Hand-over note: lathe loading cell, jobbing turning shop

They run CNC lathes through the evening with nobody there. They want a free-standing lathe loading cell with a robot arm that can be moved to another lathe. We expect to sell 100 a year.

**Work**
- Round sawn blanks, 60 to 200 mm across and up to 10 kg. Most are 170 across and 33 thick.
- At least 80 of those per run, with the finished parts kept in the cell.
- Parts up to 5 kg are exchanged in one visit to the chuck. Heavier ones may take two.
- Many parts are turned on both ends.
- One operator refills by hand and changes the whole store to another diameter within 15 minutes.

**Arm**
- 20 kg at the tool flange, gripper included.
- At least 1.6 m from first axis to wrist centre.

**Place**
- Body no more than 2.0 m wide, 1.9 m deep and 2.5 m high, the arm's sweep not counted.
- At most 1,400 kg.
- Their pallet truck comes in from the back, and its forks are 85 mm high when lowered.
- Supply is 400 V three-phase at 16 A, rated draw 3.5 kW, and air at 6 bar. The lathe gives 24 V signals and a stop circuit.
- Parts come back dripping, and the coolant must return to the lathe's tank.
- ISO 10218-2 applies. There is no room for a fence on the lathe side, and nothing may move while the operator reaches in.

**Money and shop**
- Works cost aim: 70,000 euros, arm included.
- We are an automation builder with our own sheet-metal and machine shop. Our mills can't take a plate a metre across, and two fitters build each cell.

## Design

**Where eighty blanks stand**

The store decides the layout, so I start there. Laid singly on trays at a 190 pitch, 80 blanks take 80 × 0.19² = 2.9 m² of the 3.8 m² allowed. That leaves too little for arm, cabinet and operator, so I stack them. Ten blanks of 33 make 330 mm, and a steel stack weighs about 60 kg.

I put twelve stations on a turning table, at a radius of 430. Neighbours are then 2 × 430 × sin 15° = 223 apart, which clears 170 blanks with their guide rods. The fingers end 180 below the wrist's axis and a stack is 330 deep, so the arm can't pick from its bottom. Two lifts under the table do that work: one raises blanks to a constant height, the other lowers finished parts. They stand three stations apart, so three stations start empty and nine carry 90 blanks.

A servo at each station would set the diameter by itself, but the cost aim won't carry twelve more drives. Three loose rods a station would mean 36 settings. Instead each station has a base plate that turns on three pivots and swings three rods together through bell cranks. A turn of 17° each way covers blanks from 55 to 230, and one screw clamps it. Rods set for 200 and more crowd the next station, so such blanks take every second one.

The table is a 12 mm steel plate, 1,110 across, on a toothed slewing ring. Twelve full steel stacks weigh 720 kg; with table and stations the inertia is about 170 kg m². The gearmotor gives 77 × 100/18 = 428 N m before losses, about 400 after. That is 2.4 rad/s², so 30°/s is reached in under a quarter of a second. An air-driven pin locates each station.

A lift raises ten 10 kg blanks, 980 N, plus some 50 N of its own parts. A 2.4 N m servo on a screw of 10 lead gives 2π × 2.4/0.01 = 1,500 N, about 1,350 after losses. At rest the push rod's tip lies 3 below the table, which can then turn.

**An arm that leans toward the lathe**

A gantry would tie the cell to one lathe. A six-axis arm on the cell's front corner moves with it. I tilt its foot 15° toward the lathe, which carries the shoulder 525 × sin 15° = 136 mm forward and away from the stacks. Reach is 150 + 790 + √(250² + 835²) = 1,812 mm.

For the joints I take the arm straight out and level, with the full 20 kg, gripper included, centred 209 beyond the wrist. Estimated masses are 35 kg for the upper arm, 45 for the elbow, 18 for the forearm and 6 for the wrist.

- J2 needs 9.81 × (20 × 1.87 + 6 × 1.66 + 18 × 1.3 + 45 × 0.9 + 35 × 0.4) = 1,230 N m. The motor gives 12 × 156 = 1,870 before losses; the reducer is rated 1,570.
- J3 needs about 400 N m and has 540.
- J1 holds only the tilt's share, about 390 N m, and has 1,300.
- J5 sees a 10 kg blank on one head: about 42 N m, against 55. J4 sees somewhat more and has 95.
- J6 needs 10 × 9.81 × 0.17 = 17 N m and has 45.

J1 to J3 turn on the main bearings of their cycloidal reducers. J4 has an angular contact pair about 127 apart; the overhang of some 250 N m puts about 2 kN on the rear one. J5 and J6 each have a crossed roller bearing.

At 100 a year sand casting suits the arm's hollow bodies, since patterns are cheap beside dies. Base and turret are iron, where weight costs little torque. The castings beyond J2 are aluminium A356. The upper arm's neck is 148 wide and 92 deep with 13 walls; at J2's peak of 3,900 N m it bends to roughly 20 MPa. Hard steel rings, 5 thick, spread the reducer screws' preload over the soft casting. The two motor covers are moulded in ABS. Their moulds are the costliest tools here, and the first thing to question if the cost runs over.

**Two hands and a shelf**

To exchange parts in one visit the gripper has two heads, back to back. Each has an 80 mm piston whose wedge drives three jaws. At 6 bar it pushes 0.6 × 5,027 = 3,000 N. I estimate 1,900 N left on the pins; at a friction of 0.3 that holds 570 N against the 98 N of a 10 kg blank. The loading head has a sprung three-armed pusher to seat the blank in the chuck. Four pin places and two finger places cover 112 to 230 with one set of fingers. For the second end, a part is set down on a shelf that hangs over the table and gripped from its other side.

**Frame, coolant and guarding**

The frame is 80 × 80 × 4 box section under an 8 mm floor plate, with its underside 90 above the floor for the forks. Three 12 mm cheeks carry the arm's 25 mm foot plate. Panels and the electrical tower are laser-cut, folded sheet, mostly 2 mm, which needs no tools of its own.

A hard stop of J2 at full stretch makes an estimated 4,900 N m, and the empty cell's weight resists about 3,100. So it is bolted to five M12 floor rods and must not run without them. A plate at the main switch must say so, and at each new place the nuts are checked for tightness before the power goes on.

Wet parts drip on a 3 mm deck. A collar dams its openings, wipers close round the push rods, and a gutter falls 2° to a drain and a hose to the lathe's tank. The deck may sag about 3 mm, so I leave 6 round the gear teeth. A roof covers the arm controller below.

A laser scanner watches the open side. Behind, a curved polycarbonate door slides in two grooved tracks, and its switch keeps it locked while anything can move.

**Leads through the joints**

Leads and air enter the arm's base from behind and rise through the hollow J1 reducer; J1's motor therefore stands beside the axis and drives through a gear pair. At J2 and J3 they hang in a loop through the joint's axis, so one length serves every angle. Beyond the elbow, the wrist's leads and the gripper's hoses pass through the hollow J4, and the hoses go on through a conduit into J6.

**Building and reaching it**

The frame is welded and coated first. Lifts, slewing ring and controller go in before the deck, then table and stations. The lifts are lined up with the locked table through the rear hatches and, with its panel off again, the front. The two fitters build lifts, rear guard and gripper heads on the bench. The arm goes up from the base outward; at the shoulder that means reducer, motor, cover, then the upper arm. The table plate's one milled slot is cut on the router, as the mills are too small. In service the tower door opens the switchgear, and the slewing ring is greased from two nipples outside.

**What it meets**

- Blanks 60 to 200: the stations meet it, at 55 to 230. Gripping is missed below 112, where shorter fingers are needed. A second set of six must be designed for 60 to 112 and delivered with the cell, and fitting it counts in the 15 minutes. For 60 its pins close to 30 + 7 = 37 from the head's axis, where a finger screw stands at 38, so new places for pins and screws have to be worked out. Above 112, neighbouring pin places overlap by only 10 − 9 = 1 a side. Near 131, 149 and 197 a bar's tolerance can use that up, so a finer pitch must be worked out too.
- 80 blanks of 170: met, with 90. Blanks of 200 get half the stations, and as the lifts stand three apart, the table must then index between taking a blank and setting one down.
- One-visit exchange: a gripper of about 9 kg and two 5 kg parts make 19 kg. Not shown, as the 1 kg to spare rests on an estimate: the gripper is to be weighed, and made lighter if it exceeds 10 kg.
- Both ends: the shelf is there for it; regripping is to be tested.
- Diameter change in 15 minutes: twelve screws, and often six grip pins or fingers to move; to be tested. So is refilling by hand, with the door shut each time the table turns.
- 20 kg: the joints' rated torques hold it at rest; full speed is to be tested. Reach: met, 1.81 m.
- Body: met, 1.78 m wide over the stop button, 1.71 deep with the arm's base, 2.22 high.
- Mass: met at 1,220 kg; to be weighed.
- Forks: they pass with 5 mm to spare, but balance on them is missed until it is settled, and is then to be tested. The weight acts only 3,100/(1,220 × 9.81) = 0.26 m behind the front feet, so the cell could tip off the fork tips. Its balance with the arm folded back must first be worked out against the truck's load rollers, and ballast added at the rear if needed, for which 180 kg is left. Each new place needs five new sleeves bonded into its floor. Free-standing is therefore missed while the cell works; the buyer must be asked whether he takes the sleeves, and his answer isn't in yet. Rods left standing at the old place would trip people, so they screw out of their sleeves and leave the floor flush.
- Supply: the grippers are sized at 6 bar. 3.5 kW is about 5 A a phase, inside 16 A; the draw is to be measured. The lathe's signals and stop circuit are to be tested with it.
- Coolant return: to be tested, with the deck's sag.
- ISO 10218-2, and standstill while the operator reaches in: not shown. The scanner's field must be worked out from the arm's reach and stopping time, then assessed on the first cell.
- Cost: not costed. Hand-set stations, sand castings and folded sheet serve it.

The cell isn't released until its balance is settled, its safety is assessed, the buyer has accepted the sleeves, the finer pin pitch and the second set of fingers are designed and the plate at the main switch is added. The model that follows has neither that pitch, those fingers nor that plate, nor any ballast.

design.py (build123d, millimetres) builds the pieces and their assembly, and ends with product, the parts list, where each made piece names the folder of its shop programs. Its other words: bodies: what moves as one, the first standing still; joins: how the copies of a body hold; joints: a tree, each at 0 in the pose drawn; stops: copies that meet at the end of a range; loops: pins that close a linkage; couples: gears, screws, belts and cables; followers: pushed along until they touch; springs: their two ends; cables: drawn only; order: each copy with the way it comes from, and how far; show: about six seconds of the product at work; bends: pressed aside as the other moves; in_place: wound, tied or threaded where it sits; yearly: how many are made in a year; spec: the ratings, loads, sizes and flows of such a product; aside: pushed off its place meanwhile; drives: what moves each axis; tools: tool points with their payload; tolerances: datums, sizes and fits that matter, by piece. Part 1 of 9:

FILE: design.py
import math
from functools import cache

from build123d import *


# ---- Tower
SHEET, BEND_R = 2, 2
SKIRT_Z, TOP_Z = 60, 2220
TOWER_W, TOWER_D = 248, 630
CONSOLE_Z, HOOD_Z = 1045, 1405
CONSOLE_W, CONSOLE_D, RECESS_W = 433, 160, 553
CONSOLE_LIP, CONSOLE_SLOPE = 40, 15
CONSOLE_SCREWS, CONSOLE_FLANGE = [(44, 90), (44, 350)], 56
PANEL_AT, PANEL_W, PANEL_H = (221, 186), 402, 236  # across and up the console's slope
PANEL_STUDS = [(PANEL_AT[0] + u, PANEL_AT[1] + v) for u in (-188, 188) for v in (-95, 95)]
STOP_AT = (381, 37)
WINDOW_Y, WINDOW_Z, PANE_T, PANE_LAP = (126, 514), (1486, 2097), 4, 26
PANE_STUDS = [(y, z) for y in (WINDOW_Y[0] - 13, WINDOW_Y[1] + 13) for z in (1520, 1790, 2060)]
DOOR_Y, DOOR_Z, DOOR_GAP, DOOR_RIM = (40, 597), (96, 997), 3, 20
DOOR_FRAME_X, DOOR_FRAME_T, DOOR_FRAME_Y, DOOR_FRAME_LAP = 24, 3, (34, 606), (26, 38)  # the wider lap is at the hinge
DOOR_SEAL_W, DOOR_SEAL_H, DOOR_SEAL_WALL, DOOR_SEAL_MARGIN = 14, 22.5, 1.5, 4  # as fitted, 25 high when free
DOOR_PIVOT, DOOR_LOCK, TONGUE_X = (9, 585), (85, 549), DOOR_FRAME_X + DOOR_FRAME_T + 0.3
SCANNER_AT, SCANNER_W, SCANNER_H = (100, 275), 155, 185
SCANNER_SCREWS = [(SCANNER_AT[0] + u, SCANNER_AT[1] + v) for u in (-50, 50) for v in (45, 125)]
SCANNER_BROW, SCANNER_BAND_W, SCANNER_SIDE_SCREWS = [(-60, 185), (-125, 179), (-162, 143)], 76, [(-18, 56), (-18, 124)]
SCANNER_GLAND, SUPPLY_GLANDS = (79, 555), [(60, 160), (60, 230), (60, 300)]  # the mains and the lathe's signal and safety leads enter behind
MAIN_SWITCH_AT, RESET_AT, REAR_STOP_AT = (70, 900), (70, 1150), (70, 1240)  # on the rear face, beside the sliding door
FAN_AT, FAN_CUT = (100, 187), 124
FAN_PITCH = (140, 110)
OUTLET_AT, OUTLET_W, OUTLET_CUT, OUTLET_PITCH = (72, 780), 116, 92, 104  # on the rear face
TOWER_DUCT, SHELF_DUCT, DUCT_D, SHELF_DUCT_D, LEAD_HOLE_D = (300, 230), (190, 500), 70, 40, 12.5  # cable ways
DUCT_LEADS = [(-14, 12, 9), (0, 12, 9), (14, 12, 9), (-19, 0, 10), (-2, -2, 10), (11, 1, 6), (22, 2, 4), (-13, -12, 10), (3, -18, 6), (16, -10, 5), (15, -20, 4)]  # place and diameter
SHELF_LEADS = [(0, 0, 4), (9.5, 5.5, 7), (0, 11, 4), (-9.5, 5.5, 4), (-9.5, -5.5, 5), (0, -11, 4), (9.5, -5.5, 4)]
SENSOR_ATS, SENSOR_Z, SENSOR_LENS, SENSOR_PITCH, SENSOR_ARM_T = [(455, 225), (872, 543)], 1168, 17, 32, 3
SENSOR_DUCT = (205, SENSOR_Z)
DOOR_EARTH_AT, CONSOLE_EARTH_AT = (520, 330), (300, 30)
DOOR_SWITCH_X, DOOR_SWITCH_W, DOOR_SWITCH_Z = 182, 40, (1200, 1350)
DOOR_SWITCH_SCREWS, DOOR_SWITCH_LEAD = [(DOOR_SWITCH_X, 1215), (DOOR_SWITCH_X, 1290)], (DOOR_SWITCH_X, 1150)
ACTUATOR_Z, ACTUATOR_ANGLE, ACTUATOR_ZS, ACTUATOR_R = 1330, 175.6, (1315, 1345), 735.5

# ---- Switchgear in the tower
MOUNT_X, MOUNT_Y, MOUNT_Z, MOUNT_EARTH_AT = 221, (70, 560), (300, 980), (520, 330)
DIN_ROWS, DIN_LENGTH, DIN_Y, DIN_SCREWS = (890, 400), 440, 315, (-210, 0, 210)
DRIVE_YS, DRIVE_Z, DRIVE_PITCH = (380, 445, 510), 650, 180
BREAKER, CONTACTOR, SAFETY_RELAY, POWER_SUPPLY, PLC, TERMINALS = (54, 90, 76), (45, 85, 97), (70, 100, 114), (80, 124, 127), (150, 100, 75), (140, 90, 48)
BREAKER_Y, CONTACTOR_YS, SAFETY_RELAY_Y, POWER_SUPPLY_Y, PLC_Y, TERMINALS_Y = 490, (410, 355), 290, 180, 190, 420
BOARD_T, STANDOFF_H = 1.6, 10
INTERFACE_AT, INTERFACE_SIZE = (200, 650), (140, 90)
VALVE_BOARD_SIZE, BOARD_HOLE_INSET = (64, 56), 5

# ---- Frame
SILL, SILL_WALL, SILL_Z = 80, 4, 90
FLOOR_T = 8
FLOOR_Z = SILL_Z + SILL + FLOOR_T
FRONT_SILL_Y, MIDDLE_SILL_Y, CROSS_SILL = 32, 550, 438
FRONT_CROSS_XS, REAR_CROSS_XS, REAR_SILL_X = (288, 912, 1201), (456, 912, 1369), 416
FOOT_INSET, OUTRIGGER_FOOT, FOOT_STUD_Z, ANCHOR_OFFSET, ANCHOR_TAB_Z, ANCHOR_ROD_H = 30, (1420, 190), 200, 56, (12, 20), 40
LEG, LEG_WALL = 40, 3
PEDESTAL_D, PEDESTAL_WALL, PEDESTAL_TOP_T = 220, 8, 15
NICHE_DUCT, AIR_UNIT_AT, NICHE_FAN_AT, GREASE_NIPPLES = (1500, 480), (1330, 560), (1480, 300), [(1400, 680), (1440, 680)]
AIR_VALVE_AT, AIR_VALVE_W, AIR_VALVE_H = (-43, -30), 36, 40  # at the air unit's inlet, below its fixing screw
FLOOR_DRAINS = [(640, 430), (1060, 430), (700, 860)]
HATCH_ANGLES, HATCH_ARC, HATCH_Z, HATCH_LAP_ARC, HATCH_LAP, HATCH_SCREW_ZS = (42, 90, 138), 36, (205, 690), 2, 25, (260, 635)  # at each rear foot, and at the table's motor
DRIP_ROOF_X, DRIP_ROOF_Y, DRIP_ROOF_Z, DRIP_ROOF_FOOT = (308, 1186), (50, 260), 545, 20
DRIP_ROOF_SCREWS = [(x, y) for x in (DRIP_ROOF_X[0] - 11, DRIP_ROOF_X[1] + 11) for y in (80, 230)]
AMPLIFIER_AT, RACK_AT, TRANSFORMER_AT = (800, 155), (1100, 155), (440, 155)
AMPLIFIER_SIZE, RACK_SIZE, TRANSFORMER_SIZE = (380, 170, 260), (150, 170, 280), (240, 170, 230)
RESISTOR_AT, RESISTOR_SIZE = (-25, 10), (300, 60, 30)  # on the amplifier's top, clear of its leads

# ---- Deck, far post, crossbar and rear screen
DECK_Z, DECK_T, DECK_RIM, FRONT_X, DECK_CORNER = 775, 3, 45, 1245, 26
DECK_SCREWS = [(x, 753) for x in (272, 584, 896, 1208)]
DECK_LUG_XS, LUG_T, BEAD = (382, 538), 8, 8
GUTTER_ANGLE, GUTTER_RS, GUTTER_W, GUTTER_DEPTH, GUTTER_FALL, GUTTER_END_H, DRAIN_R = 125, (225, 725), 70, 15, 2, 35, 690
FRONT_SCREWS = [(20, 260), (20, 660)]
POST_X, POST_W, POST_Y, POST_TUBE, POST_WALL = 1650, 100, 200, 50, 3
POST_SCREW_YS, INFILL_SCREW_Z, KICK_SCREW_Z, INFILL_INSET, KICK_INSET = (265, 565), 2155, 791, 8, 5
BAR_X, BAR_Z, BAR_H, BAR_T = 150, 2000, 80, 40
BAR_BOLTS, BAR_END_T = [(215, 2020), (215, 2060)], 12
HANGER_X, HANGER, HANGER_WALL, HANGER_Z = 752, 60, 4, (1200, 2084)
SHELF_Z, SHELF_REACH = 1606, 119
SHELF_SCREWS = [(HANGER_X + u, SHELF_Z + v) for u in (-17, 17) for v in (-55, 55)]
REAR_R, TRACK_W, TRACK_H, TRACK_Z = 773, 32, 25, 1995
GROOVE_R, GROOVE_W, GROOVE_DEPTH, SLIDING_DOOR_T = 759, 5, 13, 4
TRACK_SCREW_R, TRACK_SCREWS, TRACK_HOLES = 749, (2, 60, 120, 178), (8, 28.5, 49, 69.5, 90)
TRACK_SPARES = (136, 170)
STILES, STILE_WALL, SCREEN_START, SCREEN_ARC = (8, 49, 90), 2, 0.2, 95
SLIDING_DOOR_ARC, HANDLE_ANGLE, HANDLE_ZS = 88, 176, (1150, 1270)
DOOR_SLIDE, DOOR_FLOAT, DOOR_LAP, GLIDE_ANGLES, GLIDE_H = 79, 2, 10, (100, 170), 24

# ---- Table and stations
TABLE_X, TABLE_Y, TABLE_D, TABLE_Z, TABLE_T = 912, 630, 1110, 792, 12
STATION_R, STATION_COUNT, FIRST_STATION = 430, 12, -135
STATION_D, STATION_T, PIVOT_R, SWING_ARM, SWING_ARM_T, SWING_ARM_W = 184, 20, 72, 75, 20, 28
BLANK_D, BLANK_H, ROD_D, ROD_TOP, ROD_ANGLE, ROD_PLAY = 172, 33, 16, 1174, -17, 0.5
ROD_R, ROD_TIP = (BLANK_D + ROD_D) / 2 + ROD_PLAY, (10, 30)  # the tip's diameter, and its angle to the axis
ROD_SEAT_D, ROD_FOOT_D, ROD_FOOT_L, ROD_FOOT_LEAD = 15, 15.03, 19, 0.5
PIVOT_ANGLE = ROD_ANGLE + math.degrees(math.acos((PIVOT_R**2 + ROD_R**2 - SWING_ARM**2) / (2 * PIVOT_R * ROD_R)))
SWING_ANGLE = PIVOT_ANGLE - 180 + math.degrees(math.acos((PIVOT_R**2 + SWING_ARM**2 - ROD_R**2) / (2 * PIVOT_R * SWING_ARM)))
CRANK, CRANK_ANGLE, CRANK_PIN_D, CRANK_PIN_OUT, BASE_TURN = 24, -72, 8, 8, 17  # the base turns 17 each way, for blanks from 55 to 230
PIVOT_D, PIVOT_COLLAR_D, PIVOT_H, SLOT_PLAY = 15, 24, 45, 0.05
BASE_CLAMP_PCD = 60  # two holes that hold the base while its slots are milled
WAVE_WASHER_ID, WAVE_WASHER_OD, WAVE_WASHER_T, WAVE_WASHER_H = 15.2, 22, 0.25, 0.9  # as fitted, 1.6 high when free
CARRIER_Z, CARRIER_T, CARRIER_D, CARRIER_SLOT_ANGLES, HUB_D, HUB_H, HUB_BUSH = 847, 3, 195, (27, 117), 36, 54, (22, 28, 20)
STOP_BLOCK, STOP_BLOCK_W, STOP_BLOCK_R, STOP_BLOCK_PITCH, STATION_CLAMP_L = 16, 32, 101, 20, 20
EMPTY_STATION = 10  # it stands at the door
SCALE_BLANKS, TICK_W, TICK_DEPTH = range(60, 181, 10), 0.3, 0.3
SLEW_Z, SLEW_INNER_PCD, SLEW_OUTER_PCD, SLEW_SCREWS = 735, 270, 356, 12
SLEW_MODULE, SLEW_TEETH, SLEW_PINION_TEETH = 4, 100, 18
SLEW_CENTRES = SLEW_MODULE * (SLEW_TEETH + SLEW_PINION_TEETH) / 2
SLEW_DOWEL_ANGLE, SLEW_GREASE_WAYS = 15, [(130, -35), (66, 198)]  # to the race and to the teeth
SLEW_SLOT_L = 10  # a ring's second dowel has 1 of room each way along it
LOCK_R, LOCK_HOLE_D, LOCK_STROKE, LOCK_SCREW_SQUARE, LOCK_LAND = 285, 16.1, 20, 34, 2

# ---- Stack lifts, measured from the push rod's axis on the floor plate
LIFT_STATIONS, LIFT_STROKE, LIFT_RAISED = (0, 3), 330, 288
PUSH_ROD_D, PUSH_ROD_TIP, WIPER_HOLE = 20, 777, 40
LIFT_SCREW_X, LIFT_COLUMN_X, LIFT_MOTOR_X = -50, -118, -185
LIFT_PLATE_T, LIFT_COLUMN_T, LIFT_HEAD_Z = 20, 15, 446
LIFT_COLUMN_SCREWS = [(LIFT_COLUMN_X - LIFT_COLUMN_T / 2, y) for y in (-32, 32)]
LIFT_FOOT_SCREWS = [(x, y) for x in (-100, -28) for y in (-52, 52)]
LIFT_FOOT_HOLE_D, LIFT_FOOT_WASHER = 11, (6.4, 17, 3)
RAIL_SCREWS = [(0, 53 + 60 * k) for k in range(7)]
CARRIAGE_Z, CARRIAGE_H = 69, 56
CARRIAGE_SCREWS = [(y, z) for y in (-26.5, 26.5) for z in (-20, 20)]
PULLEY_Z, PULLEY_D = 470, 46.6  # 30 teeth, 5M

# ---- Arm: place, links and pose
ARM_AT, ARM_TILT = (1544, -92, 391), 15
J2_OUT, J2_UP, UPPER_ARM_LENGTH, J4_UP, FOREARM_LENGTH, FLANGE_OUT = 150, 525, 790, 250, 835, 100
J1, J2, J3, J4, J5, J6 = -122.5, -17.5, 48.5, 18, -22.3, -4
PLATE_W, PLATE_FRONT, PLATE_REAR, PLATE_T = 410, 185, 295, 25
CHEEK_XS, CHEEK_T, APRON_FOOT, APRON_SLOPE = (1345, 1638, 1733), 12, (140, 95), 50
DRAFT = 1.5

# ---- Base and J1
FOOT, FOOT_T, FOOT_BOLT_SQUARE = 343, 22, 298
FOOT_DOWELS = [(112, 149), (-112, -149)]
J1_STOP_R, J1_STOP_ANGLE, J1_STOP_COLLAR = 150, 25, 20  # on the base, and half a turn from it under the turret's rear lug
BASE_EARTH_AT = (-88, 36)
BASE_H, BASE_TOP_R, BASE_ROOF_Z, BASE_REAR_X, BASE_WALL = 228, 156, 200, -160, 13
PLUG_BOX_Z, PLUG_BOX_W, PLUG_BOX_H, PLUG_BOX_D, PLUG_BOX_WALL = 125, 200, 150, 60, 4
PLUG_BOX_SCREWS = [(y, PLUG_BOX_Z + z) for y in (-86, 86) for z in (-61, 61)]
BASE_PLUGS, BATTERY_AT, BASE_AIR = [(-45, PLUG_BOX_Z - 25), (45, PLUG_BOX_Z - 25)], (-40, PLUG_BOX_Z + 35), (30, PLUG_BOX_Z + 30)
J1_CASE_D, J1_SPIGOT_D, J1_CASE_PCD, J1_CARRIER_PCD, J1_CASE_SCREWS, J1_CARRIER_SCREWS = 260, 204, 232, 150, 10, 12
J1_MODULE, J1_WHEEL_TEETH, J1_PINION_TEETH, J1_GEAR_Z, J1_REDUCER_RATIO = 2, 82, 22, 300, 36.75
J1_MOTOR_Y = J1_MODULE * (J1_WHEEL_TEETH + J1_PINION_TEETH) / 2

# ---- Turret and J2; outlines are (x, z, corner radius)
TURRET_Z, TURRET_DECK_Z, TURRET_R, SHOULDER_R = 282, 350, 140, 132
MOTOR_WALL_Y, J2_SEAT_Y, J3_SEAT_Y = 14, -65, -68
COVER_WALL, COVER_DRAFT = 3, 1
TURRET_COVER = [(206, 360, 25), (270, 485, 45), (270, 592, 45), (226, 634, 45), (104, 630, 30), (66, 652, 30), (-30, 652, 40), (-78, 604, 40), (-78, 360, 30)]
TURRET_COVER_FACE = [(214, 400, 14), (238, 490, 40), (242, 574, 16), (228, 590, 16), (110, 589, 40), (70, 590, 40), (0, 586, 16), (-14, 570, 16), (-18, 400, 16)]
TURRET_COVER_SHOULDER, TURRET_COVER_Y = 172, 205
TURRET_COVER_SCREWS = [("+X", 270, 545), ("+Z", 652, -2), ("+Z", 652, 42), ("-X", -78, 430), ("-X", -78, 560)]
TURRET_COVER_SCREW_Y = 22
TURRET_PLUGS, TURRET_SIDE_Y = [(85, 318), (-42, 318)], 146
GREASE_PORTS = [(-84, -26), (-18, -82), (14, -80)]  # they vent the gear room while it is greased
J2_RATIO, J3_RATIO = 156, 161
J2_PORT_R, J3_PORT_R = 86, 62  # grease in and out, above and below each motor
J2_STOPS, J2_STOP_Y = [((140, 216), (325, 356)), ((-68, -41), (340, 409))], -76  # the buffer meets them 5 degrees past the range
TURRET_CLAMP_AT, CLAMP_H, CLAMP_WAYS = (46, -100), 28, [(-17, 18), (11, 8)]  # the harness and the air hose: place and diameter

# ---- Upper arm
ARM_INNER_Y, ARM_PARTING_Y, ARM_OUTER_Y, ARM_WEB_Y, REDUCER_FACE_Y = -90, -128, -182, -128, -96
ARM_HALF_W, ARM_WALL, LOWER_HUB_R, UPPER_HUB_R, LOWER_NECK_Z, UPPER_NECK_Z = 74, 13, 143, 106, 262, 650
ARM_PLUG_ZS, ARM_PLUG_D, ARM_CABLE_ZS = (285, 455, 625), 36, (200, 640)
BUFFER_AT, ARM_BOSS_AT, BUFFER_Y = (-39, 213), (29, 218), -80
HUB_CAP_PCDS, HUB_POCKETS = (234, 164), (216, 146)
SEAT_RING_T, CABLE_HOLE_D, BIGHT_Y = 5, 48, -275

# ---- Elbow and J4
ELBOW_R, GEARBOX_X, GEARBOX_NOSE_X, GEARBOX_HALF_W = 100, (85, 221), 190, 86
GEARBOX_COVER_T = 15
GEARBOX_COVER_SCREWS = [(y * side, z) for side in (1, -1) for y, z in ((30, 333), (76, 205), (50, 150))]
J4_MODULE, J4_WHEEL_TEETH, J4_PINION_TEETH, J4_GEAR_X = 1.5, 94, 20, (92, 112)
J4_MOTOR_Z = J4_UP - J4_MODULE * (J4_WHEEL_TEETH + J4_PINION_TEETH) / 2
J4_FRONT_BEARING_X, J4_FLANGE_X, J4_FLANGE_D, J4_FLANGE_PCD, J4_BORE = 197, (223, 237), 124, 102, 46
J4_SEAL_LAND, J4_O_RING_X, J4_HUB_D, J4_HUB_END = 70, 85, 84, 152
J4_KEY, J4_KEY_H, J4_KEYSEAT_R = (122, 56), 7, 25.2
J4_FRONT_SEAT, J4_REAR_SEAT = 99.95, 77.96  # they stay tight in aluminium through 50 degrees of warming
J4_BUSH_D, J6_SLEEVE_D, THROW, MATCHED = 56, 18, 0.2, 0.005  # eccentrics close each mesh until this much play is left on a tooth
ECCENTRIC_SLOT = (3.5, 1.5)
J4_BUSH_SEAT, J4_BUSH_FLANGE_D, J4_BUSH_FLANGE_T, J4_BUSH_TURN, J4_BUSH_SLOT_W = 4, 84, 3, 35, 6
ELBOW_COVER = [(52, -128, 32), (52, 92, 32), (-84, 92, 38), (-96, -140, 38)]
ELBOW_COVER_Y, ELBOW_COVER_SCREWS = 166, [(62, -100), (-101, 55), (-108, -95)]
EE_BOX_X, EE_BOX_TOP, EE_BOX_FOOT, EE_BOX_BACK_Y = (56, 200), (92, 58), (178, -57), 62
EE_BOX_SCREWS, ELBOW_SIDE_Y = [(108, 75), (140, 75)], 90
EE_SOCKET, EE_AIR, VALVE_BOARD_AT = (84, -52), (82, -108), (150, -82)  # along x and down the box's face
SIGHT_GLASS, ELBOW_PLUG = (168, 268), (165, 100)
ELBOW_FRONT, ELBOW_CLAMP_Y, HARNESS_PLUG_AT, HARNESS_PLUG_H = [(182, 62), (216, 128)], -22, (145, 84), 30
VALVE_PLATE_SCREWS, VALVE_PLATE_Y, UNIT_FOOT = [(114, 206), (133, 206)], GEARBOX_HALF_W + 5, 11.5
VALVES_AT, BUTTONS_AT, SPLITTER_AT = (128, 262), (84, 250), (28, 236)

# ---- Forearm and wrist; the wrist's sizes are from its centre
FOREARM_HALF_H, TRAY_Y, ROOT_X, WRIST_JOINT_X, FOREARM_COVER_END = 71, -42, 253, 640, 612
TRAY_ROWS = [(223, -76, 27), (270, -79, 27), (350, -112, 22), (440, -149, 16), (540, -155, 14), (640, -156, 14)]  # x, outer y, corner
TRAY_WALLS = (18, 18, 13, 9, 9, 9)  # thickest at the neck
GUSSET_END, GUSSET_Y, GUSSET_Z = 400, 26, (60.5, 68.6)  # they stiffen the neck under the cover
FOREARM_COVER_XS, FOREARM_COVER_SCREW_Y, TRAY_LID_X = (300, 440, 585), -31, 545
WRIST_JOINT_SCREWS, WRIST_FLANGE_T = [(y, z) for y in (-53, -148) for z in (-48, 0, 48)], 13
WRIST_DOWELS = [(-53, 24), (-148, -24)]
WRIST_R, WRIST_INNER_Y, WRIST_PARTING_Y, WRIST_OUTER_Y, WRIST_COVER_PCD = 68, -69, -104, -132, 110
J5_SHAFT, J6_SHAFT = (-104, 31), (-106, -31)  # y and z of the drive shafts
SHAFT_BEARING, SHAFT_BEARING_XS, J5_BEARING_Y, J5_RATIO, J6_HYPOID_RATIO = (17, 40, 13.25), (-140, -71.25), -68, 60, 10
SHIM_T, SLEEVE_FLANGE_T, SHAFT_SEAL, PINION_TAIL_X, HYPOID_REACH = 1, 8, (17, 30, 7), -160, 8.8  # the last from a pinion's axis to its wheel's face
WRIST_PORT, WRIST_COVER_PORT, J6_PORT_X, J6_SLEEVE_X, J6_LOCK_X, J5_SCREW_Y = (-102, 0), (0, -36), 65, (20.5, 57), 30, -52
CROSS_BEARING_YS, CROSS_BEARING, J6_PINION_SHAFT_D = (-78, -95), (12, 28, 8), 9.99
MITRE_FACE, MITRE_BACK, MITRE_ROOM = 9.5, 20, 44  # from the apex
DISC_R, DISC_Y, RING_R, RING_X, J6_BEARING_X = 62, (-67, -34), 63, (39, 77), 75
WRIST_CAP_SCREWS = [(52 * math.cos(math.radians(a)), 52 * math.sin(math.radians(a))) for a in range(80, 281, 40)]
CONDUIT_D, CONDUIT_FLANGE_T, CONDUIT_SCREWS = 40, 4, [(41, 13), (41, -13)]
J6_MODULE, J6_WHEEL_TEETH, J6_PINION_TEETH, J6_GEAR_X = 1, 83, 17, (59, 71)
J6_PINION_Y, J6_PINION_BEARING_XS = -J6_MODULE * (J6_WHEEL_TEETH + J6_PINION_TEETH) / 2, (23, 44)
CROSS_SHAFT_END = MITRE_FACE + 0.5 - J6_PINION_Y
NEEDLE_SEAT_D = 13.98  # 14 N6, for the drawn cups
ROLLER_INNER_PCD, ROLLER_OUTER_PCD, ROLLER_W = 65, 105, 15  # crossed roller bearing 55 x 120 x 15
TOOL_PCD, TOOL_D, TOOL_BORE, TOOL_DOWEL, J6_BORE = 63, 80, 40, (22.27, 22.27), 48  # ISO 9409-1-63-4-M6: 80 h8, 40 H7, dowel 6 H7

# ---- Double gripper, from the middle of its block
ADAPTER_X, GRIPPER_X, GRIPPER_SCREWS = 124, 209, [(10, 12), (-10, -12)]
GRIPPER_DOWELS, BARREL_DOWELS = [(-10, 12), (10, -12)], [(0, 47), (0, -47)]
HEAD_D, GUIDE_D, BLOCK_Z, BARREL_Z, GUIDE_Z, SLOT_Z, HEAD_Z = 104, 120, 25, 50, 78, 84, 106
PISTON_D, PISTON_ROD_D, PISTON_STROKE, JAW_STROKE = 80, 56, 12, 10
WEDGE_PIN = (21, 88)  # radius and height with the jaws open
HEAD_SCREW_PCD, FINGER_SCREWS, FINGER_Z = 92, [(38, 0), (51, 0)], 142
JAW_END, FINGER_SHIFT, CENTRING_SLEEVE = 81, 24, (5.5, 8, 5)  # a finger has two places on its jaw
JAW_SCREWS = [(x + shift, y) for shift in (0, FINGER_SHIFT) for x, y in FINGER_SCREWS]
CHECK_VALVE_AT, HEAD_PORT_ANGLES, HEAD_PORT_ZS = (-72, 0), (215, 145), (28, 46.5)
HEAD_SEAL_D, HEAD_SEAL_H, JAW_SWITCH_ANGLE, MAGNET_R = 84, 1.15, 110, 32
GRIP_R, GRIP_PITCH, GRIP_PLACES, GRIP_PIN_D, GRIP_STUD = 90, 9, 4, 14, 11  # the pitch is under the stroke, so these fingers take every blank from 112 to 230
GRIP_PIN_H, TOOTH_ZS, TOOTH_DEPTH, TOOTH_ROOT, TOOTH_RAMP = 38, range(16, 37, 2), 0.5, 0.4, 1.3
HOLDER_Z, HOLDER_W, HOLDER_H, HOLDER_SEAT_R, HOLDER_PITCH = 67, 20, 18, 55.5, 9
PUSHER_Z, PUSHER_CAP_H, PUSHER_CAP_PCD, PUSHER_CAP_TURN, PUSHER_TRAVEL = 152, 12, 68, 80, 15
PUSHER_SPRING_D, PUSHER_WIRE, PUSHER_KEY, PUSHER_KEY_X, PUSHER_KEY_PLAY = 14, 1.4, (122, 20), 2.8, 0.1
STAR_T, STAR_SINK_D = 4, 9.4

# ---- Catalogue sizes
PITCH = {3: 0.5, 4: 0.7, 5: 0.8, 6: 1, 8: 1.25, 10: 1.5, 12: 1.75, 16: 2}
CLEARANCE = {3: 3.4, 4: 4.5, 5: 5.5, 6: 6.6, 8: 9, 10: 11, 12: 13.5, 16: 18}
CAP_HEAD = {3: (5.5, 2.5), 4: (7, 3), 5: (8.5, 4), 6: (10, 5), 8: (13, 6), 10: (16, 8), 12: (18, 10), 16: (24, 14)}  # across, key
BUTTON_HEAD = {3: (5.7, 1.65, 2), 4: (7.6, 2.2, 2.5), 5: (9.5, 2.75, 3), 6: (10.5, 3.3, 4), 8: (14, 4.4, 5)}  # across, high, key
NUT = {5: (8, 4.7), 8: (13, 6.8), 12: (18, 10.8), 16: (24, 14.8)}  # across flats, high
KEY = {8: (2, 1), 12: (4, 1.8), 16: (5, 2.3), 19: (6, 2.8), 24: (8, 3.3), 60: (18, 2.3), 80: (14, 2.5)}  # DIN 6885: wide, deep in the hub
RIVET_NUT = {4: (6.1, 6.9, 0.5, 10.5, 4.5), 5: (7, 7.9, 0.6, 12.5, 5.5), 6: (9, 9.9, 0.6, 14.5, 6.5), 8: (11, 16, 1.5, 20.5, 8)}  # hole, head, its height, length, thread
CLINCH_NUT = {5: (6.4, 8.7, 2), 6: (8.7, 11, 4)}  # hole, across, high
END_SCREW, END_DISC = {12: 4, 16: 5, 19: 6, 24: 8}, {4: (16, 3), 5: (21, 4), 8: (31, 6)}  # DIN 332 centre thread of a shaft; the disc under its screw
# Servos: flange square, its thickness, length, pilot, screw circle, screw, shaft, shaft's length, shoulder's length
SERVO_130 = (130, 14, 184, 110, 145, 8, 24, 48, 26)
SERVO_90 = (90, 10, 146, 80, 100, 6, 19, 53, 29)
SERVO_80 = (80, 10, 160, 70, 90, 6, 16, 48, 24)
SERVO_60 = (60, 8, 150, 50, 70, 5, 12, 22, 4)
GEARMOTOR_62 = (62, 8, 156, 50, 70, 5, 16, 46, 24)
GEARMOTOR_90 = (90, 12, 260, 80, 100, 6, 24, 48, 20)
SOCKET_OUT = 14  # how far a motor's socket stands out
# Cycloidal reducers: body, flange, its thickness, case circle, case screw and count, carrier, its circle, screw and count, input bore
REDUCER_J2 = (200, 244, 23, 224, 10, 16, 180, 140, 12, 12, 24)
REDUCER_J3 = (150, 190, 20, 172, 8, 12, 134, 104, 10, 10, 19)


def pressed(d):
    """The N7 seat of a bearing."""
    return round(d - 0.02, 2)


def slip(d):
    """The reamed hole that slides over a dowel."""
    return d + 0.02


def milled(d):
    """A seat wider than the boring head reaches is milled, and has play in place of H7."""
    return round(d + 0.06, 2)


# ---- Places

WAYS = {"+X": (1, 0, 0), "-X": (-1, 0, 0), "+Y": (0, 1, 0), "-Y": (0, -1, 0), "+Z": (0, 0, 1), "-Z": (0, 0, -1)}


def polar(radius, angle, centre=(0, 0)):
    return centre[0] + radius * math.cos(math.radians(angle)), centre[1] + radius * math.sin(math.radians(angle))


def circle(pcd, count, start=0, centre=(0, 0)):
    return [polar(pcd / 2, start + k * 360 / count, centre) for k in range(count)]


def rectangle(width, height, centre=(0, 0)):
    return [(centre[0] + u * width / 2, centre[1] + v * height / 2) for u, v in ((1, 1), (-1, 1), (-1, -1), (1, -1))]


def point(way, level, uv):
    """A point on the plane square to way; uv are the other two coordinates, in the order x, y, z."""
    coordinates = list(uv[:2])
    coordinates.insert("XYZ".index(way[1]), level)
    return Vector(*coordinates)


def seat(way, level, uv=(0, 0)):
    """The place of a screw, bearing or motor on a face that looks along way."""
    return Plane(point(way, level, uv), (0, 1, 0) if way[1] == "X" else (1, 0, 0), WAYS[way]).location


def seats(way, level, points):
    return [seat(way, level, uv) for uv in points]


def radial(angle, radius, z, way="+X"):
    """A seat on a wall round the z axis."""
    return Rot(0, 0, angle) * seat(way, radius, (0, z))


def each(frames, places):
    return [frame * place for frame in frames for place in places]


def motor_screws(motor, centre=(0, 0)):
    return circle(motor[4], 4, 45, centre)


def motor_seats(motor):
    return seats("-Z", -motor[1], motor_screws(motor))


def unit_screws(centre, pitch):
    return [(centre[0], centre[1] + side * pitch / 2) for side in (1, -1)]


def fan_screws(centre=(0, 0)):
    return rectangle(*FAN_PITCH, centre)


def board_holes(size, centre=(0, 0)):
    return rectangle(size[0] - 2 * BOARD_HOLE_INSET, size[1] - 2 * BOARD_HOLE_INSET, centre)


def meshed(line, wheel_teeth, pinion_teeth, wheel_turn=0):
    """The turn that sets a pinion's teeth in its wheel's gaps; line is the angle from wheel to pinion."""
    return Rot(0, 0, line + 180 + 180 / pinion_teeth + (line - wheel_turn) * wheel_teeth / pinion_teeth)


CELL = Location()
TABLE = Pos(TABLE_X, TABLE_Y, 0)
STATION_ANGLES = [FIRST_STATION + k * 360 / STATION_COUNT for k in range(STATION_COUNT)]
STATIONS = [TABLE * Rot(0, 0, angle) * Pos(STATION_R, 0, 0) for angle in STATION_ANGLES]
LIFT_POINTS = [polar(STATION_R, STATION_ANGLES[k], (TABLE_X, TABLE_Y)) for k in LIFT_STATIONS]
LIFTS = [Pos(x, y, FLOOR_Z) for x, y in LIFT_POINTS]
SENSOR_AIMS = [round(math.degrees(math.atan2(lift[1] - y, lift[0] - x))) for lift, (x, y) in zip(LIFT_POINTS, SENSOR_ATS)]
SENSORS = [Pos(*at, SENSOR_Z) * Rot(0, 0, aim) * seat("-Y", 0) for at, aim in zip(SENSOR_ATS, SENSOR_AIMS)]
CARRIAGES = [lift * Pos(0, 0, CARRIAGE_Z + raised) for lift, raised in zip(LIFTS, (LIFT_RAISED, 0))]
STACK_RAISED = PUSH_ROD_TIP + LIFT_RAISED - (CARRIER_Z - HUB_H)
CARRIERS = [station * Pos(0, 0, CARRIER_Z + STACK_RAISED * (k == 0)) for k, station in enumerate(STATIONS)]
CONSOLE = Pos(0, 0, CONSOLE_Z + CONSOLE_LIP) * Rot(0, CONSOLE_SLOPE, 0)
BASE = Pos(*ARM_AT) * Rot(ARM_TILT, 0, 0) * Rot(0, 0, -90)
TURRET = BASE * Rot(0, 0, J1)
UPPER_ARM = TURRET * Pos(J2_OUT, 0, J2_UP) * Rot(0, J2, 0)
ELBOW = UPPER_ARM * Pos(0, 0, UPPER_ARM_LENGTH) * Rot(0, J3, 0)
FOREARM = ELBOW * Pos(0, 0, J4_UP) * Rot(J4, 0, 0)
WRIST_HOUSING = FOREARM * Pos(FOREARM_LENGTH, 0, 0)
WRIST = WRIST_HOUSING * Rot(0, J5, 0)
FLANGE = WRIST * Rot(J6, 0, 0)
GRIPPER = FLANGE * Pos(GRIPPER_X, 0, 0)
HEADS = [GRIPPER, GRIPPER * Rot(180, 0, 0)]
THIRDS = [Rot(0, 0, 120 * k) for k in range(3)]
JAWS = [head * third * Pos(JAW_STROKE, 0, 0) for head in HEADS for third in THIRDS]
SHOULDER = (J2_OUT, J2_UP)
WRIST_JOINT = WRIST_JOINT_X - FOREARM_LENGTH
J1_STOPS = circle(2 * J1_STOP_R, 2, J1_STOP_ANGLE)
J2_PORTS, J3_PORTS = circle(2 * J2_PORT_R, 2, 90, SHOULDER), circle(2 * J3_PORT_R, 2, 90)
J5_SCREWS = circle(ROLLER_INNER_PCD, 8)[1:]  # the J6 pinion runs in place of the eighth
SLEW_INNER_DOWELS, SLEW_OUTER_DOWELS = [circle(pcd, 2, SLEW_DOWEL_ANGLE) for pcd in (SLEW_INNER_PCD, SLEW_OUTER_PCD)]
EE_BOX_SLOPE = math.degrees(math.atan2(EE_BOX_FOOT[0] - EE_BOX_TOP[0], EE_BOX_TOP[1] - EE_BOX_FOOT[1]))
EE_BOX_FACE = Pos(0, *EE_BOX_TOP) * Rot(EE_BOX_SLOPE, 0, 0)
GUTTER = TABLE * Rot(0, 0, GUTTER_ANGLE)
GUTTER_FLOOR = Pos(GUTTER_RS[0], 0, DECK_Z - DECK_T - GUTTER_DEPTH) * Rot(0, GUTTER_FALL, 0)
GUTTER_DRAIN = GUTTER_FLOOR * Pos(DRAIN_R - GUTTER_RS[0], 0, SHEET)
DRAIN_AT = polar(DRAIN_R, GUTTER_ANGLE, (TABLE_X, TABLE_Y))


# ---- Sketches


def path(points, way, level, closed):
    """Edges through (u, v) or (u, v, corner radius) points."""
    spots, corners = [point(way, level, p) for p in points], []
    for k, p in enumerate(points):
        here = spots[k]
        if len(p) < 3 or not p[2]:
            corners.append([here])
            continue
        back, on = (spots[k - 1] - here).normalized(), (spots[(k + 1) % len(spots)] - here).normalized()
        half = math.radians(back.get_angle(on)) / 2
        leg, middle = p[2] / math.tan(half), p[2] / math.sin(half) - p[2]
        corners.append([here + back * leg, here + (back + on).normalized() * middle, here + on * leg])
    edges = []
    for corner, after in zip(corners, corners[1:] + [corners[0] if closed else None]):
        if len(corner) == 3:
            edges.append(Edge.make_three_point_arc(*corner))
        if after and (corner[-1] - after[0]).length > 1e-6:
            edges.append(Edge.make_line(corner[-1], after[0]))
    return edges


def facing(edges, way):
    face = Face(Wire(edges))
    return face if face.normal_at().dot(Vector(WAYS[way])) > 0 else -face


def outline(points, way="+Z", level=0):
    """A sketch that looks along way, through points that may carry a corner radius."""
    return facing(path(points, way, level, True), way)


def rounded(points, radius):
    return [(*p[:2], radius) for p in points]


def inset(points, by, closed=True):
    """The same corners moved to the left by so much; their radii follow."""
    spots, moved = [Vector(*p[:2]) for p in points], []
    for k, p in enumerate(points):
        back = (spots[k] - spots[k - 1]).normalized() if closed or k else None
        on = (spots[(k + 1) % len(spots)] - spots[k]).normalized() if closed or k < len(spots) - 1 else back
        back = back or on
        a, b = Vector(-back.Y, back.X), Vector(-on.Y, on.X)
        new = spots[k] + (a + b) * (by / (1 + a.dot(b)))
        moved.append((new.X, new.Y, p[2] - math.copysign(1, back.cross(on).Z) * by if len(p) > 2 and p[2] else 0))
    return moved


def folded(points, way, level, thickness=SHEET):
    """The section of a bent sheet that lies to the left of points; each bend's inner radius is one thickness."""
    spots = [Vector(*p) for p in points]
    bends = [(b.X, b.Y, thickness * (2 if (b - a).cross(c - b).Z > 0 else 1)) for a, b, c in zip(spots, spots[1:], spots[2:])]
    skin = [points[0], *bends, points[-1]]
    return outline(skin + inset(skin, thickness, closed=False)[::-1], way, level)


def teeth(module, count, level, play=None):
    """A 20 degree involute gear's outline, a tooth on +x, each tooth thinned by play, or else by 0.05 module."""
    pitch, angle = module * count / 2, math.radians(20)
    base, tip, root = pitch * math.cos(angle), pitch + module, pitch - 1.25 * module

    def half(radius):
        roll = math.acos(min(base / radius, 1))
        at_pitch = (math.pi / 2 - (play / module if play else 0.05)) / count
        return math.degrees(at_pitch + math.tan(angle) - angle - math.tan(roll) + roll)

    radii, edges = [max(base, root) + (tip - max(base, root)) * (k / 4) ** 1.5 for k in range(5)], []
    blend = 0.46 * module * (root < base)  # the hob's rounded root
    run = math.degrees(blend / root)
    for k in range(count):
        at, step = k * 360 / count, 360 / count

        def spot(radius, turn):
            return Vector(*polar(radius, at + turn), level)

        for side in (-1, 1):
            edges.append(Edge.make_spline([spot(r, side * half(r)) for r in radii]))
            if blend:
                edges.append(Edge.make_line(spot(root + blend, side * half(base)), spot(base, side * half(base))))
                edges.append(Edge.make_three_point_arc(*[spot(root + up * blend, side * (half(base) + on * run)) for up, on in ((1, 0), (0.3, 0.3), (0, 1))]))
        edges.append(Edge.make_three_point_arc(spot(tip, -half(tip)), spot(tip, 0), spot(tip, half(tip))))
        edges.append(Edge.make_three_point_arc(spot(root, half(root) + run), spot(root, step / 2), spot(root, step - half(root) - run)))
    return facing(edges, "+Z")


# ---- Features


class Block(BasePartObject):
    """A box between two x, two y and two z."""

    def __init__(self, xs, ys, zs, mode=Mode.ADD):
        low = (min(xs), min(ys), min(zs))
        super().__init__(Solid.make_box(abs(xs[1] - xs[0]), abs(ys[1] - ys[0]), abs(zs[1] - zs[0]), Plane(low)), mode=mode)


class Turned(BasePartObject):
    """A half section of (diameter, z) or (diameter, z, chamfer) corners, revolved about z."""

    def __init__(self, *corners, mode=Mode.ADD):
        spots, section = [Vector(c[0] / 2, 0, c[1]) for c in corners], []
        for k, corner in enumerate(corners):
            ends = (spots[k - 1], spots[(k + 1) % len(spots)])
            section += [spots[k] + (end - spots[k]).normalized() * corner[2] for end in ends] if len(corner) > 2 else [spots[k]]
        super().__init__(Solid.revolve(Face(Wire.make_polygon(section)), 360, Axis.Z), mode=mode)


def disc(d, z0, z1, bore=0, mode=Mode.ADD):
    Turned((bore, z0), (d, z0), (d, z1), (bore, z1), mode=mode)


def drilled(d, depth):
    disc(d, -depth, 0, mode=Mode.SUBTRACT)


def bored(d, depth, lead=0.5):
    """A seat with a lead-in chamfer."""
    Turned((0, 0), (d + 2 * lead, 0), (d, -lead), (d, -depth), (0, -depth), mode=Mode.SUBTRACT)


def tapped(size, depth):
    """A blind thread, with the tap drill's run-out and point under it."""
    core, end = round(size - PITCH[size] + 0.01, 1), depth + 2 * PITCH[size]
    Turned((0, 0), (size, 0), (size, -depth), (core, -depth), (core, -end), (0, -end - 0.3 * core), mode=Mode.SUBTRACT)


def counterbored(size, sink, depth):
    head, hole = CAP_HEAD[size][0] + 1.5 + 0.5 * (size > 5), CLEARANCE[size]
    head = round(head * 2) / 2 + 0.2 * (head in PITCH)
    Turned((0, 0), (head, 0), (head, -sink), (hole, -sink), (hole, -depth), (0, -depth), mode=Mode.SUBTRACT)


def keyway(bore, z0, z1, play=0):
    width, depth = KEY[bore]
    Block((0, bore / 2 + depth), (-(width + play) / 2, (width + play) / 2), (z0, z1), mode=Mode.SUBTRACT)


def key(shaft, z0, z1):
    """The fitted key that a bought shaft comes with."""
    width, depth = KEY[shaft]
    Block((0, shaft / 2 + depth - 0.5), (0.01 - width / 2, width / 2 - 0.01), (z0, z1))


@cache
def drafted(points, way, parting, reach, edge=0):
    """One side of a casting: an outline drawn from the parting with draft, its far edges rounded."""
    with BuildPart() as side:
        extrude(outline(points, way, parting), reach, taper=DRAFT)
        if edge:
            fillet(side.faces().sort_by(Axis((0, 0, 0), WAYS[way]))[-1].edges(), edge)
    return side.part


def cast_block(points, ys, parting=0, edge=0, mode=Mode.ADD):
    """An outline in x and z, drawn both ways along y from the parting."""
    sides = [drafted(tuple(points), way, parting, reach, edge) for way, reach in (("-Y", parting - ys[0]), ("+Y", ys[1] - parting)) if reach > 0]
    add(sides, mode=mode)


def cast_pocket(points, way, level, depth, edge=4):
    """A drafted pocket that runs along way from the face at level."""
    add(drafted(tuple(points), way, level, depth, edge), mode=Mode.SUBTRACT)


@cache
def tube(width, height, wall, length, holes=()):
    """Cold-formed box section along z; holes are (way, level, uv, diameter, depth)."""
    with BuildPart() as piece:
        with BuildSketch():
            RectangleRounded(width, height, 1.5 * wall)
            RectangleRounded(width - 2 * wall, height - 2 * wall, 0.5 * wall, mode=Mode.SUBTRACT)
        extrude(amount=length)
        for way, level, uv, d, depth in holes:
            with Locations(seat(way, level, uv)):
                drilled(d, depth)
    return piece.part


# ---- Bought: fasteners, bearings and seals


def socket(across, top, depth):
    extrude(outline(circle(across / math.cos(math.pi / 6), 6), "-Z", top), depth, mode=Mode.SUBTRACT)


@cache
def cap_screw(size, length):
    with BuildPart() as screw:
        Turned((0, -length), (size, -length, size / 10), (size, 0), (CAP_HEAD[size][0], 0), (CAP_HEAD[size][0], size, size / 12), (0, size))
        socket(CAP_HEAD[size][1], size, 0.55 * size)
    return screw.part


@cache
def button_screw(size, length):
    across, high, key_size = BUTTON_HEAD[size]
    with BuildPart() as screw:
        Turned((0, -length), (size, -length, size / 10), (size, 0), (across, 0), (across, 0.2 * high), (0.82 * across, 0.62 * high), (0.56 * across, high), (0, high))
        socket(key_size, high, 0.6 * high)
    return screw.part


@cache
def countersunk_screw(size, length):
    """The top of its head lies on z = 0."""
    with BuildPart() as screw:
        Turned((0, -length), (size, -length, size / 10), (size, -0.62 * size), (2.24 * size, 0), (0, 0))
        socket(BUTTON_HEAD[size][2], 0, 0.45 * size)
    return screw.part


@cache
def make_anchor_rod():
    """It screws into a sleeve that is bonded flush into the floor from a template, before the cell is lowered over it. The sleeve, and the rod's end in it, are left out."""
    with BuildPart() as rod:
        Turned((0, 0), (12, 0), (12, ANCHOR_ROD_H, 1.2), (0, ANCHOR_ROD_H))
    return rod.part


@cache
def nut(size, across=None, high=None):
    across, high = (across, high) if across else NUT[size]
    with BuildPart() as piece:
        extrude(outline(circle(across / math.cos(math.pi / 6), 6)), high)
        disc(size, 0, high, mode=Mode.SUBTRACT)
    return piece.part


@cache
def ring(bore, across, high):
    """A washer, a spacer, a bush, a standoff or a coil spring's envelope."""
    with BuildPart() as piece:
        disc(across, 0, high, bore)
    return piece.part


@cache
def dowel(d, length):
    with BuildPart() as pin:
        Turned((0, 0), (d, 0, d / 10), (d, length, d / 10), (0, length))
    return pin.part


@cache
def weld_stud(size, length):
    with BuildPart() as stud:
        Turned((0, 0), (size + 1.5, 0), (size + 1.5, 1), (size, 1), (size, length, 0.5), (0, length))
    return stud.part

@cache
def parallel_key(width, high, length):
    with BuildPart() as piece:
        extrude(outline(rounded(rectangle(width - 0.02, length - 0.1), width / 2 - 0.01)), high)
    return piece.part


@cache
def o_ring(bore, cord):
    with BuildPart() as seal:
        Torus((bore + cord) / 2, cord / 2)
    return seal.part


@cache
def lip_seal(shaft, across, wide):
    with BuildPart() as seal:
        Turned((across, 0, 0.5), (across, wide), (shaft + 2, wide), (shaft + 2, wide - 2), (shaft, 2), (shaft + 4, 1), (shaft + 5, wide - 2), (across - 3, wide - 2), (across - 3, 0))
    return seal.part


@cache
def inner_ring(bore, across, wide):
    land = bore + 0.32 * (across - bore)
    with BuildPart() as race:
        Turned((bore, 0, 0.3), (land, 0), *track(land, wide / 2, wide / 6), (land, wide), (bore, wide, 0.3))
    return race.part


@cache
def outer_ring(bore, across, wide):
    land = bore + 0.32 * (across - bore) + 0.1
    with BuildPart() as race:
        Turned((land, 0), (across, 0, 0.3), (across, wide, 0.3), (land, wide), *track(land, wide / 2, wide / 6)[::-1])
    return race.part


def track(d, middle, size):
    """The V of a roller or ball track in a ring's half section, from below to above."""
    return [(d, middle - size), (d + 2 * size, middle), (d, middle + size)]


@cache
def make_roller_outer_ring():
    with BuildPart() as race:
        Turned((120, ROLLER_W, 0.6), (120, 0, 0.6), (85.3, 0), *track(85.3, ROLLER_W / 2, 4), (85.3, ROLLER_W))
        with Locations(seats("+Z", ROLLER_W, circle(ROLLER_OUTER_PCD, 8))):
            counterbored(5, 5.4, ROLLER_W)
    return race.part


@cache
def make_roller_inner_ring():
    with BuildPart() as race:
        Turned((55, ROLLER_W, 0.6), (55, 0, 0.6), (85, 0), *track(85, ROLLER_W / 2, 4), (85, ROLLER_W))
        with Locations(seats("+Z", ROLLER_W, circle(ROLLER_INNER_PCD, 8, 22.5))):
            drilled(CLEARANCE[5], ROLLER_W)
    return race.part


@cache
def bulkhead(thread, tail, *head, bore=0):
    """A socket, gland or button that a nut holds in a panel; head is its half section in front of the panel."""
    with BuildPart() as piece:
        Turned((bore, -tail), (thread, -tail, 0.5), (thread, 0), *head, (bore, head[-1][1]))
    return piece.part


@cache
def clinch_nut(size):
    hole, across, high = CLINCH_NUT[size]
    with BuildPart() as piece:
        Turned((size, -0.9), (hole, -0.9), (hole, 0), (across, 0), (across, high), (size, high))
    return piece.part


@cache
def rivet_nut(size):
    """Its head stands on the sheet at z = 0. The collar that folds up behind the sheet is left out."""
    hole, head, high, length, thread = RIVET_NUT[size]
    with BuildPart() as piece:
        Turned((size + 1, high), (head, high), (head, 0), (hole, 0), (hole, high - length, 0.4), (size, high - length), (size, high - length + thread), (size + 1, high - length + thread))
    return piece.part


@cache
def make_lift_motor_nut():
    with BuildPart() as piece:
        extrude(outline(circle(10 / math.cos(math.pi / 6), 6)), 6)
        Turned((0, 0), (14.2, 0), (14.2, 1.1), (10, 2), (0, 2))
        disc(6, 0, 6, mode=Mode.SUBTRACT)
    return piece.part


@cache
def grommet(hole):
    with BuildPart() as piece:
        Turned((hole - 8, 3, 1), (hole + 8, 3, 1), (hole + 8, 0), (hole, 0), (hole, -SHEET), (hole + 8, -SHEET), (hole + 8, -SHEET - 3, 1), (hole - 8, -SHEET - 3, 1))
    return piece.part


@cache
def lead_entry(hole, leads):
    """A push-in plug with a membrane, which grips each lead that is pushed through it."""
    with BuildPart() as piece:
        Turned((0, 3), (hole + 8, 3, 1), (hole + 8, 0), (hole, 0), (hole, -SHEET - 3, 1), (0, -SHEET - 3))
        for u, v, d in leads:
            with Locations(seat("+Z", 3, (u, v))):
                drilled(d, SHEET + 6)
    return piece.part


def door_frame_opening(wider=0):
    """The corners of the way into the cabinet, in y and z."""
    lap, hinge_lap = DOOR_FRAME_LAP
    ys, zs = (DOOR_Y[0] + lap - wider, DOOR_Y[1] - hinge_lap + wider), (DOOR_Z[0] + lap - wider, DOOR_Z[1] - lap + wider)
    return rounded([(ys[i], zs[j]) for i, j in ((0, 0), (1, 0), (1, 1), (0, 1))], 10 + wider)


@cache
def make_door_seal():
    """A hollow, vented section on the door's skin. The frame squeezes it by 3, an eighth of its free height; it is drawn squeezed, and half a millimetre into the frame."""
    with BuildPart() as seal:
        for wall, mode in ((0, Mode.ADD), (DOOR_SEAL_WALL, Mode.SUBTRACT)):
            with BuildPart(mode=mode) as section:
                extrude(outline(door_frame_opening(DOOR_SEAL_MARGIN + DOOR_SEAL_W - wall), "+X", SHEET + wall), DOOR_SEAL_H - 2 * wall)
                extrude(outline(door_frame_opening(DOOR_SEAL_MARGIN + wall), "+X", SHEET + wall), DOOR_SEAL_H - 2 * wall, mode=Mode.SUBTRACT)
                fillet(section.faces().sort_by(Axis.X)[-1].edges(), 5 - wall)
        with Locations(seat("+Z", DOOR_Z[0] + DOOR_FRAME_LAP[0] - DOOR_SEAL_MARGIN, (DOOR_FRAME_X / 2, sum(DOOR_Y) / 2))):
            drilled(3, 2 * DOOR_SEAL_WALL)
    return seal.part


@cache
def make_deck_bead():
    """Seals the deck to the tower, from the front edge round to the door's track."""
    front, end = 2 * DECK_T, TABLE_X - REAR_R + TRACK_W + 0.1
    with BuildPart() as bead:
        loft([outline([(TOWER_W, front), (TOWER_W + wide, front), (TOWER_W + wide, TOWER_D + wide), (end, TOWER_D + wide), (end, TOWER_D), (TOWER_W, TOWER_D)], "+Z", z) for wide, z in ((BEAD, DECK_Z), (1, DECK_Z + BEAD))], ruled=True)
    return bead.part


@cache
def make_arm_grommet():
    with BuildPart() as piece:
        Turned((CABLE_HOLE_D - 4, 2, 1), (CABLE_HOLE_D + 8, 2, 1), (CABLE_HOLE_D + 8, 0), (CABLE_HOLE_D, 0), (CABLE_HOLE_D, -ARM_WALL, 0.8), (CABLE_HOLE_D - 4, -ARM_WALL))
    return piece.part


@cache
def make_rod_wiper():
    """Its lip hangs in a diaphragm, and follows the rod wherever the lift is set."""
    rod, hole, foot = PUSH_ROD_D, WIPER_HOLE, -DECK_T - 2
    with BuildPart() as piece:
        Turned((rod, 1.5), (rod + 3, 2), (hole + 4, 1.2), (hole + 4, 0), (hole, 0), (hole, foot, 0.5), (hole - 5, foot), (hole - 5, 0.4), (rod + 3, 0.8), (rod, -1))
    return piece.part


@cache
def set_screw(size, length):
    with BuildPart() as screw:
        Turned((0, -length), (size, -length, 1), (size, 0, 0.5), (0, 0))
        socket(size / 2, 0, 0.4 * length)
    return screw.part


@cache
def screw_plug(size, length, across, high):
    with BuildPart() as plug:
        Turned((0, -length), (size, -length, 0.8), (size, 0), (across, 0), (across, high, high / 4), (0, high))
        socket(size / 2, high, 0.8 * high)
    return plug.part


# ---- Bought: servo motors, with the flange's face on z = 0 and the shaft along +z


def centre_hole(shaft, end):
    with Locations((0, 0, end)):
        drilled(END_SCREW[shaft], 2.5 * END_SCREW[shaft])


@cache
def servo_stator(motor):
    square, flange, length, pilot, _, screw, shaft = motor[:7]
    across, rear = min(square - 3, motor[4] - CAP_HEAD[screw][0] - 2), -0.6 * length
    with BuildPart() as stator:
        extrude(outline(rounded(rectangle(square, square), 0.06 * square), "-Z", 0), flange)
        disc(across, rear, -flange)
        Turned((0, 0), (pilot - 0.03, 0), (pilot - 0.03, 3, 0.5), (0, 3))
        disc(shaft + 6.1, rear, 3, mode=Mode.SUBTRACT)
        disc(0.56 * across + 1, rear + 8, -flange - 4, mode=Mode.SUBTRACT)
        with Locations(seats("+Z", 0, motor_screws(motor))):
            drilled(CLEARANCE[screw], flange)
    return stator.part


@cache
def servo_rotor(motor):
    square, flange, length, _, _, screw, shaft, out, shoulder = motor
    magnets, rear = 0.56 * min(square - 3, motor[4] - CAP_HEAD[screw][0] - 2), -0.6 * length
    with BuildPart() as rotor:
        disc(shaft + 6, -0.86 * length, shoulder)
        disc(magnets, rear + 8.1, -flange - 4.1)
        Turned((0, shoulder), (shaft, shoulder), (shaft, out, 0.5), (0, out))
        key(shaft, shoulder + 2, out - 2)
        centre_hole(shaft, out)
    return rotor.part


@cache
def servo_brake(motor):
    square, _, length, _, pcd, screw, shaft = motor[:7]
    with BuildPart() as brake:
        disc(min(square - 3, pcd - CAP_HEAD[screw][0] - 2), -0.83 * length, -0.6 * length, shaft + 6.4)
    return brake.part


@cache
def servo_encoder(motor, angled=False):
    """Its cap carries the keyed socket for power, brake and encoder: on its end, or angled toward the flange on its +x side."""
    square, _, length, _, _, _, shaft = motor[:7]
    with BuildPart() as cap:
        Turned((0, -length), (0.7 * square, -length, 3), (0.74 * square, -0.83 * length), (shaft + 7, -0.83 * length), (shaft + 7, -0.87 * length), (0, -0.87 * length))
        if angled:
            extrude(outline(rounded(rectangle(18, 0.1 * length, (0, -0.9 * length)), 4), "+X", 0.3 * square), 0.2 * square + SOCKET_OUT)
        else:
            Turned((0, -length - SOCKET_OUT), (20, -length - SOCKET_OUT, 2), (20, -length - 4), (24, -length - 4), (24, -length), (0, -length))
            Block((9, 11.5), (-1.5, 1.5), (-length - 10, -length))
    return cap.part
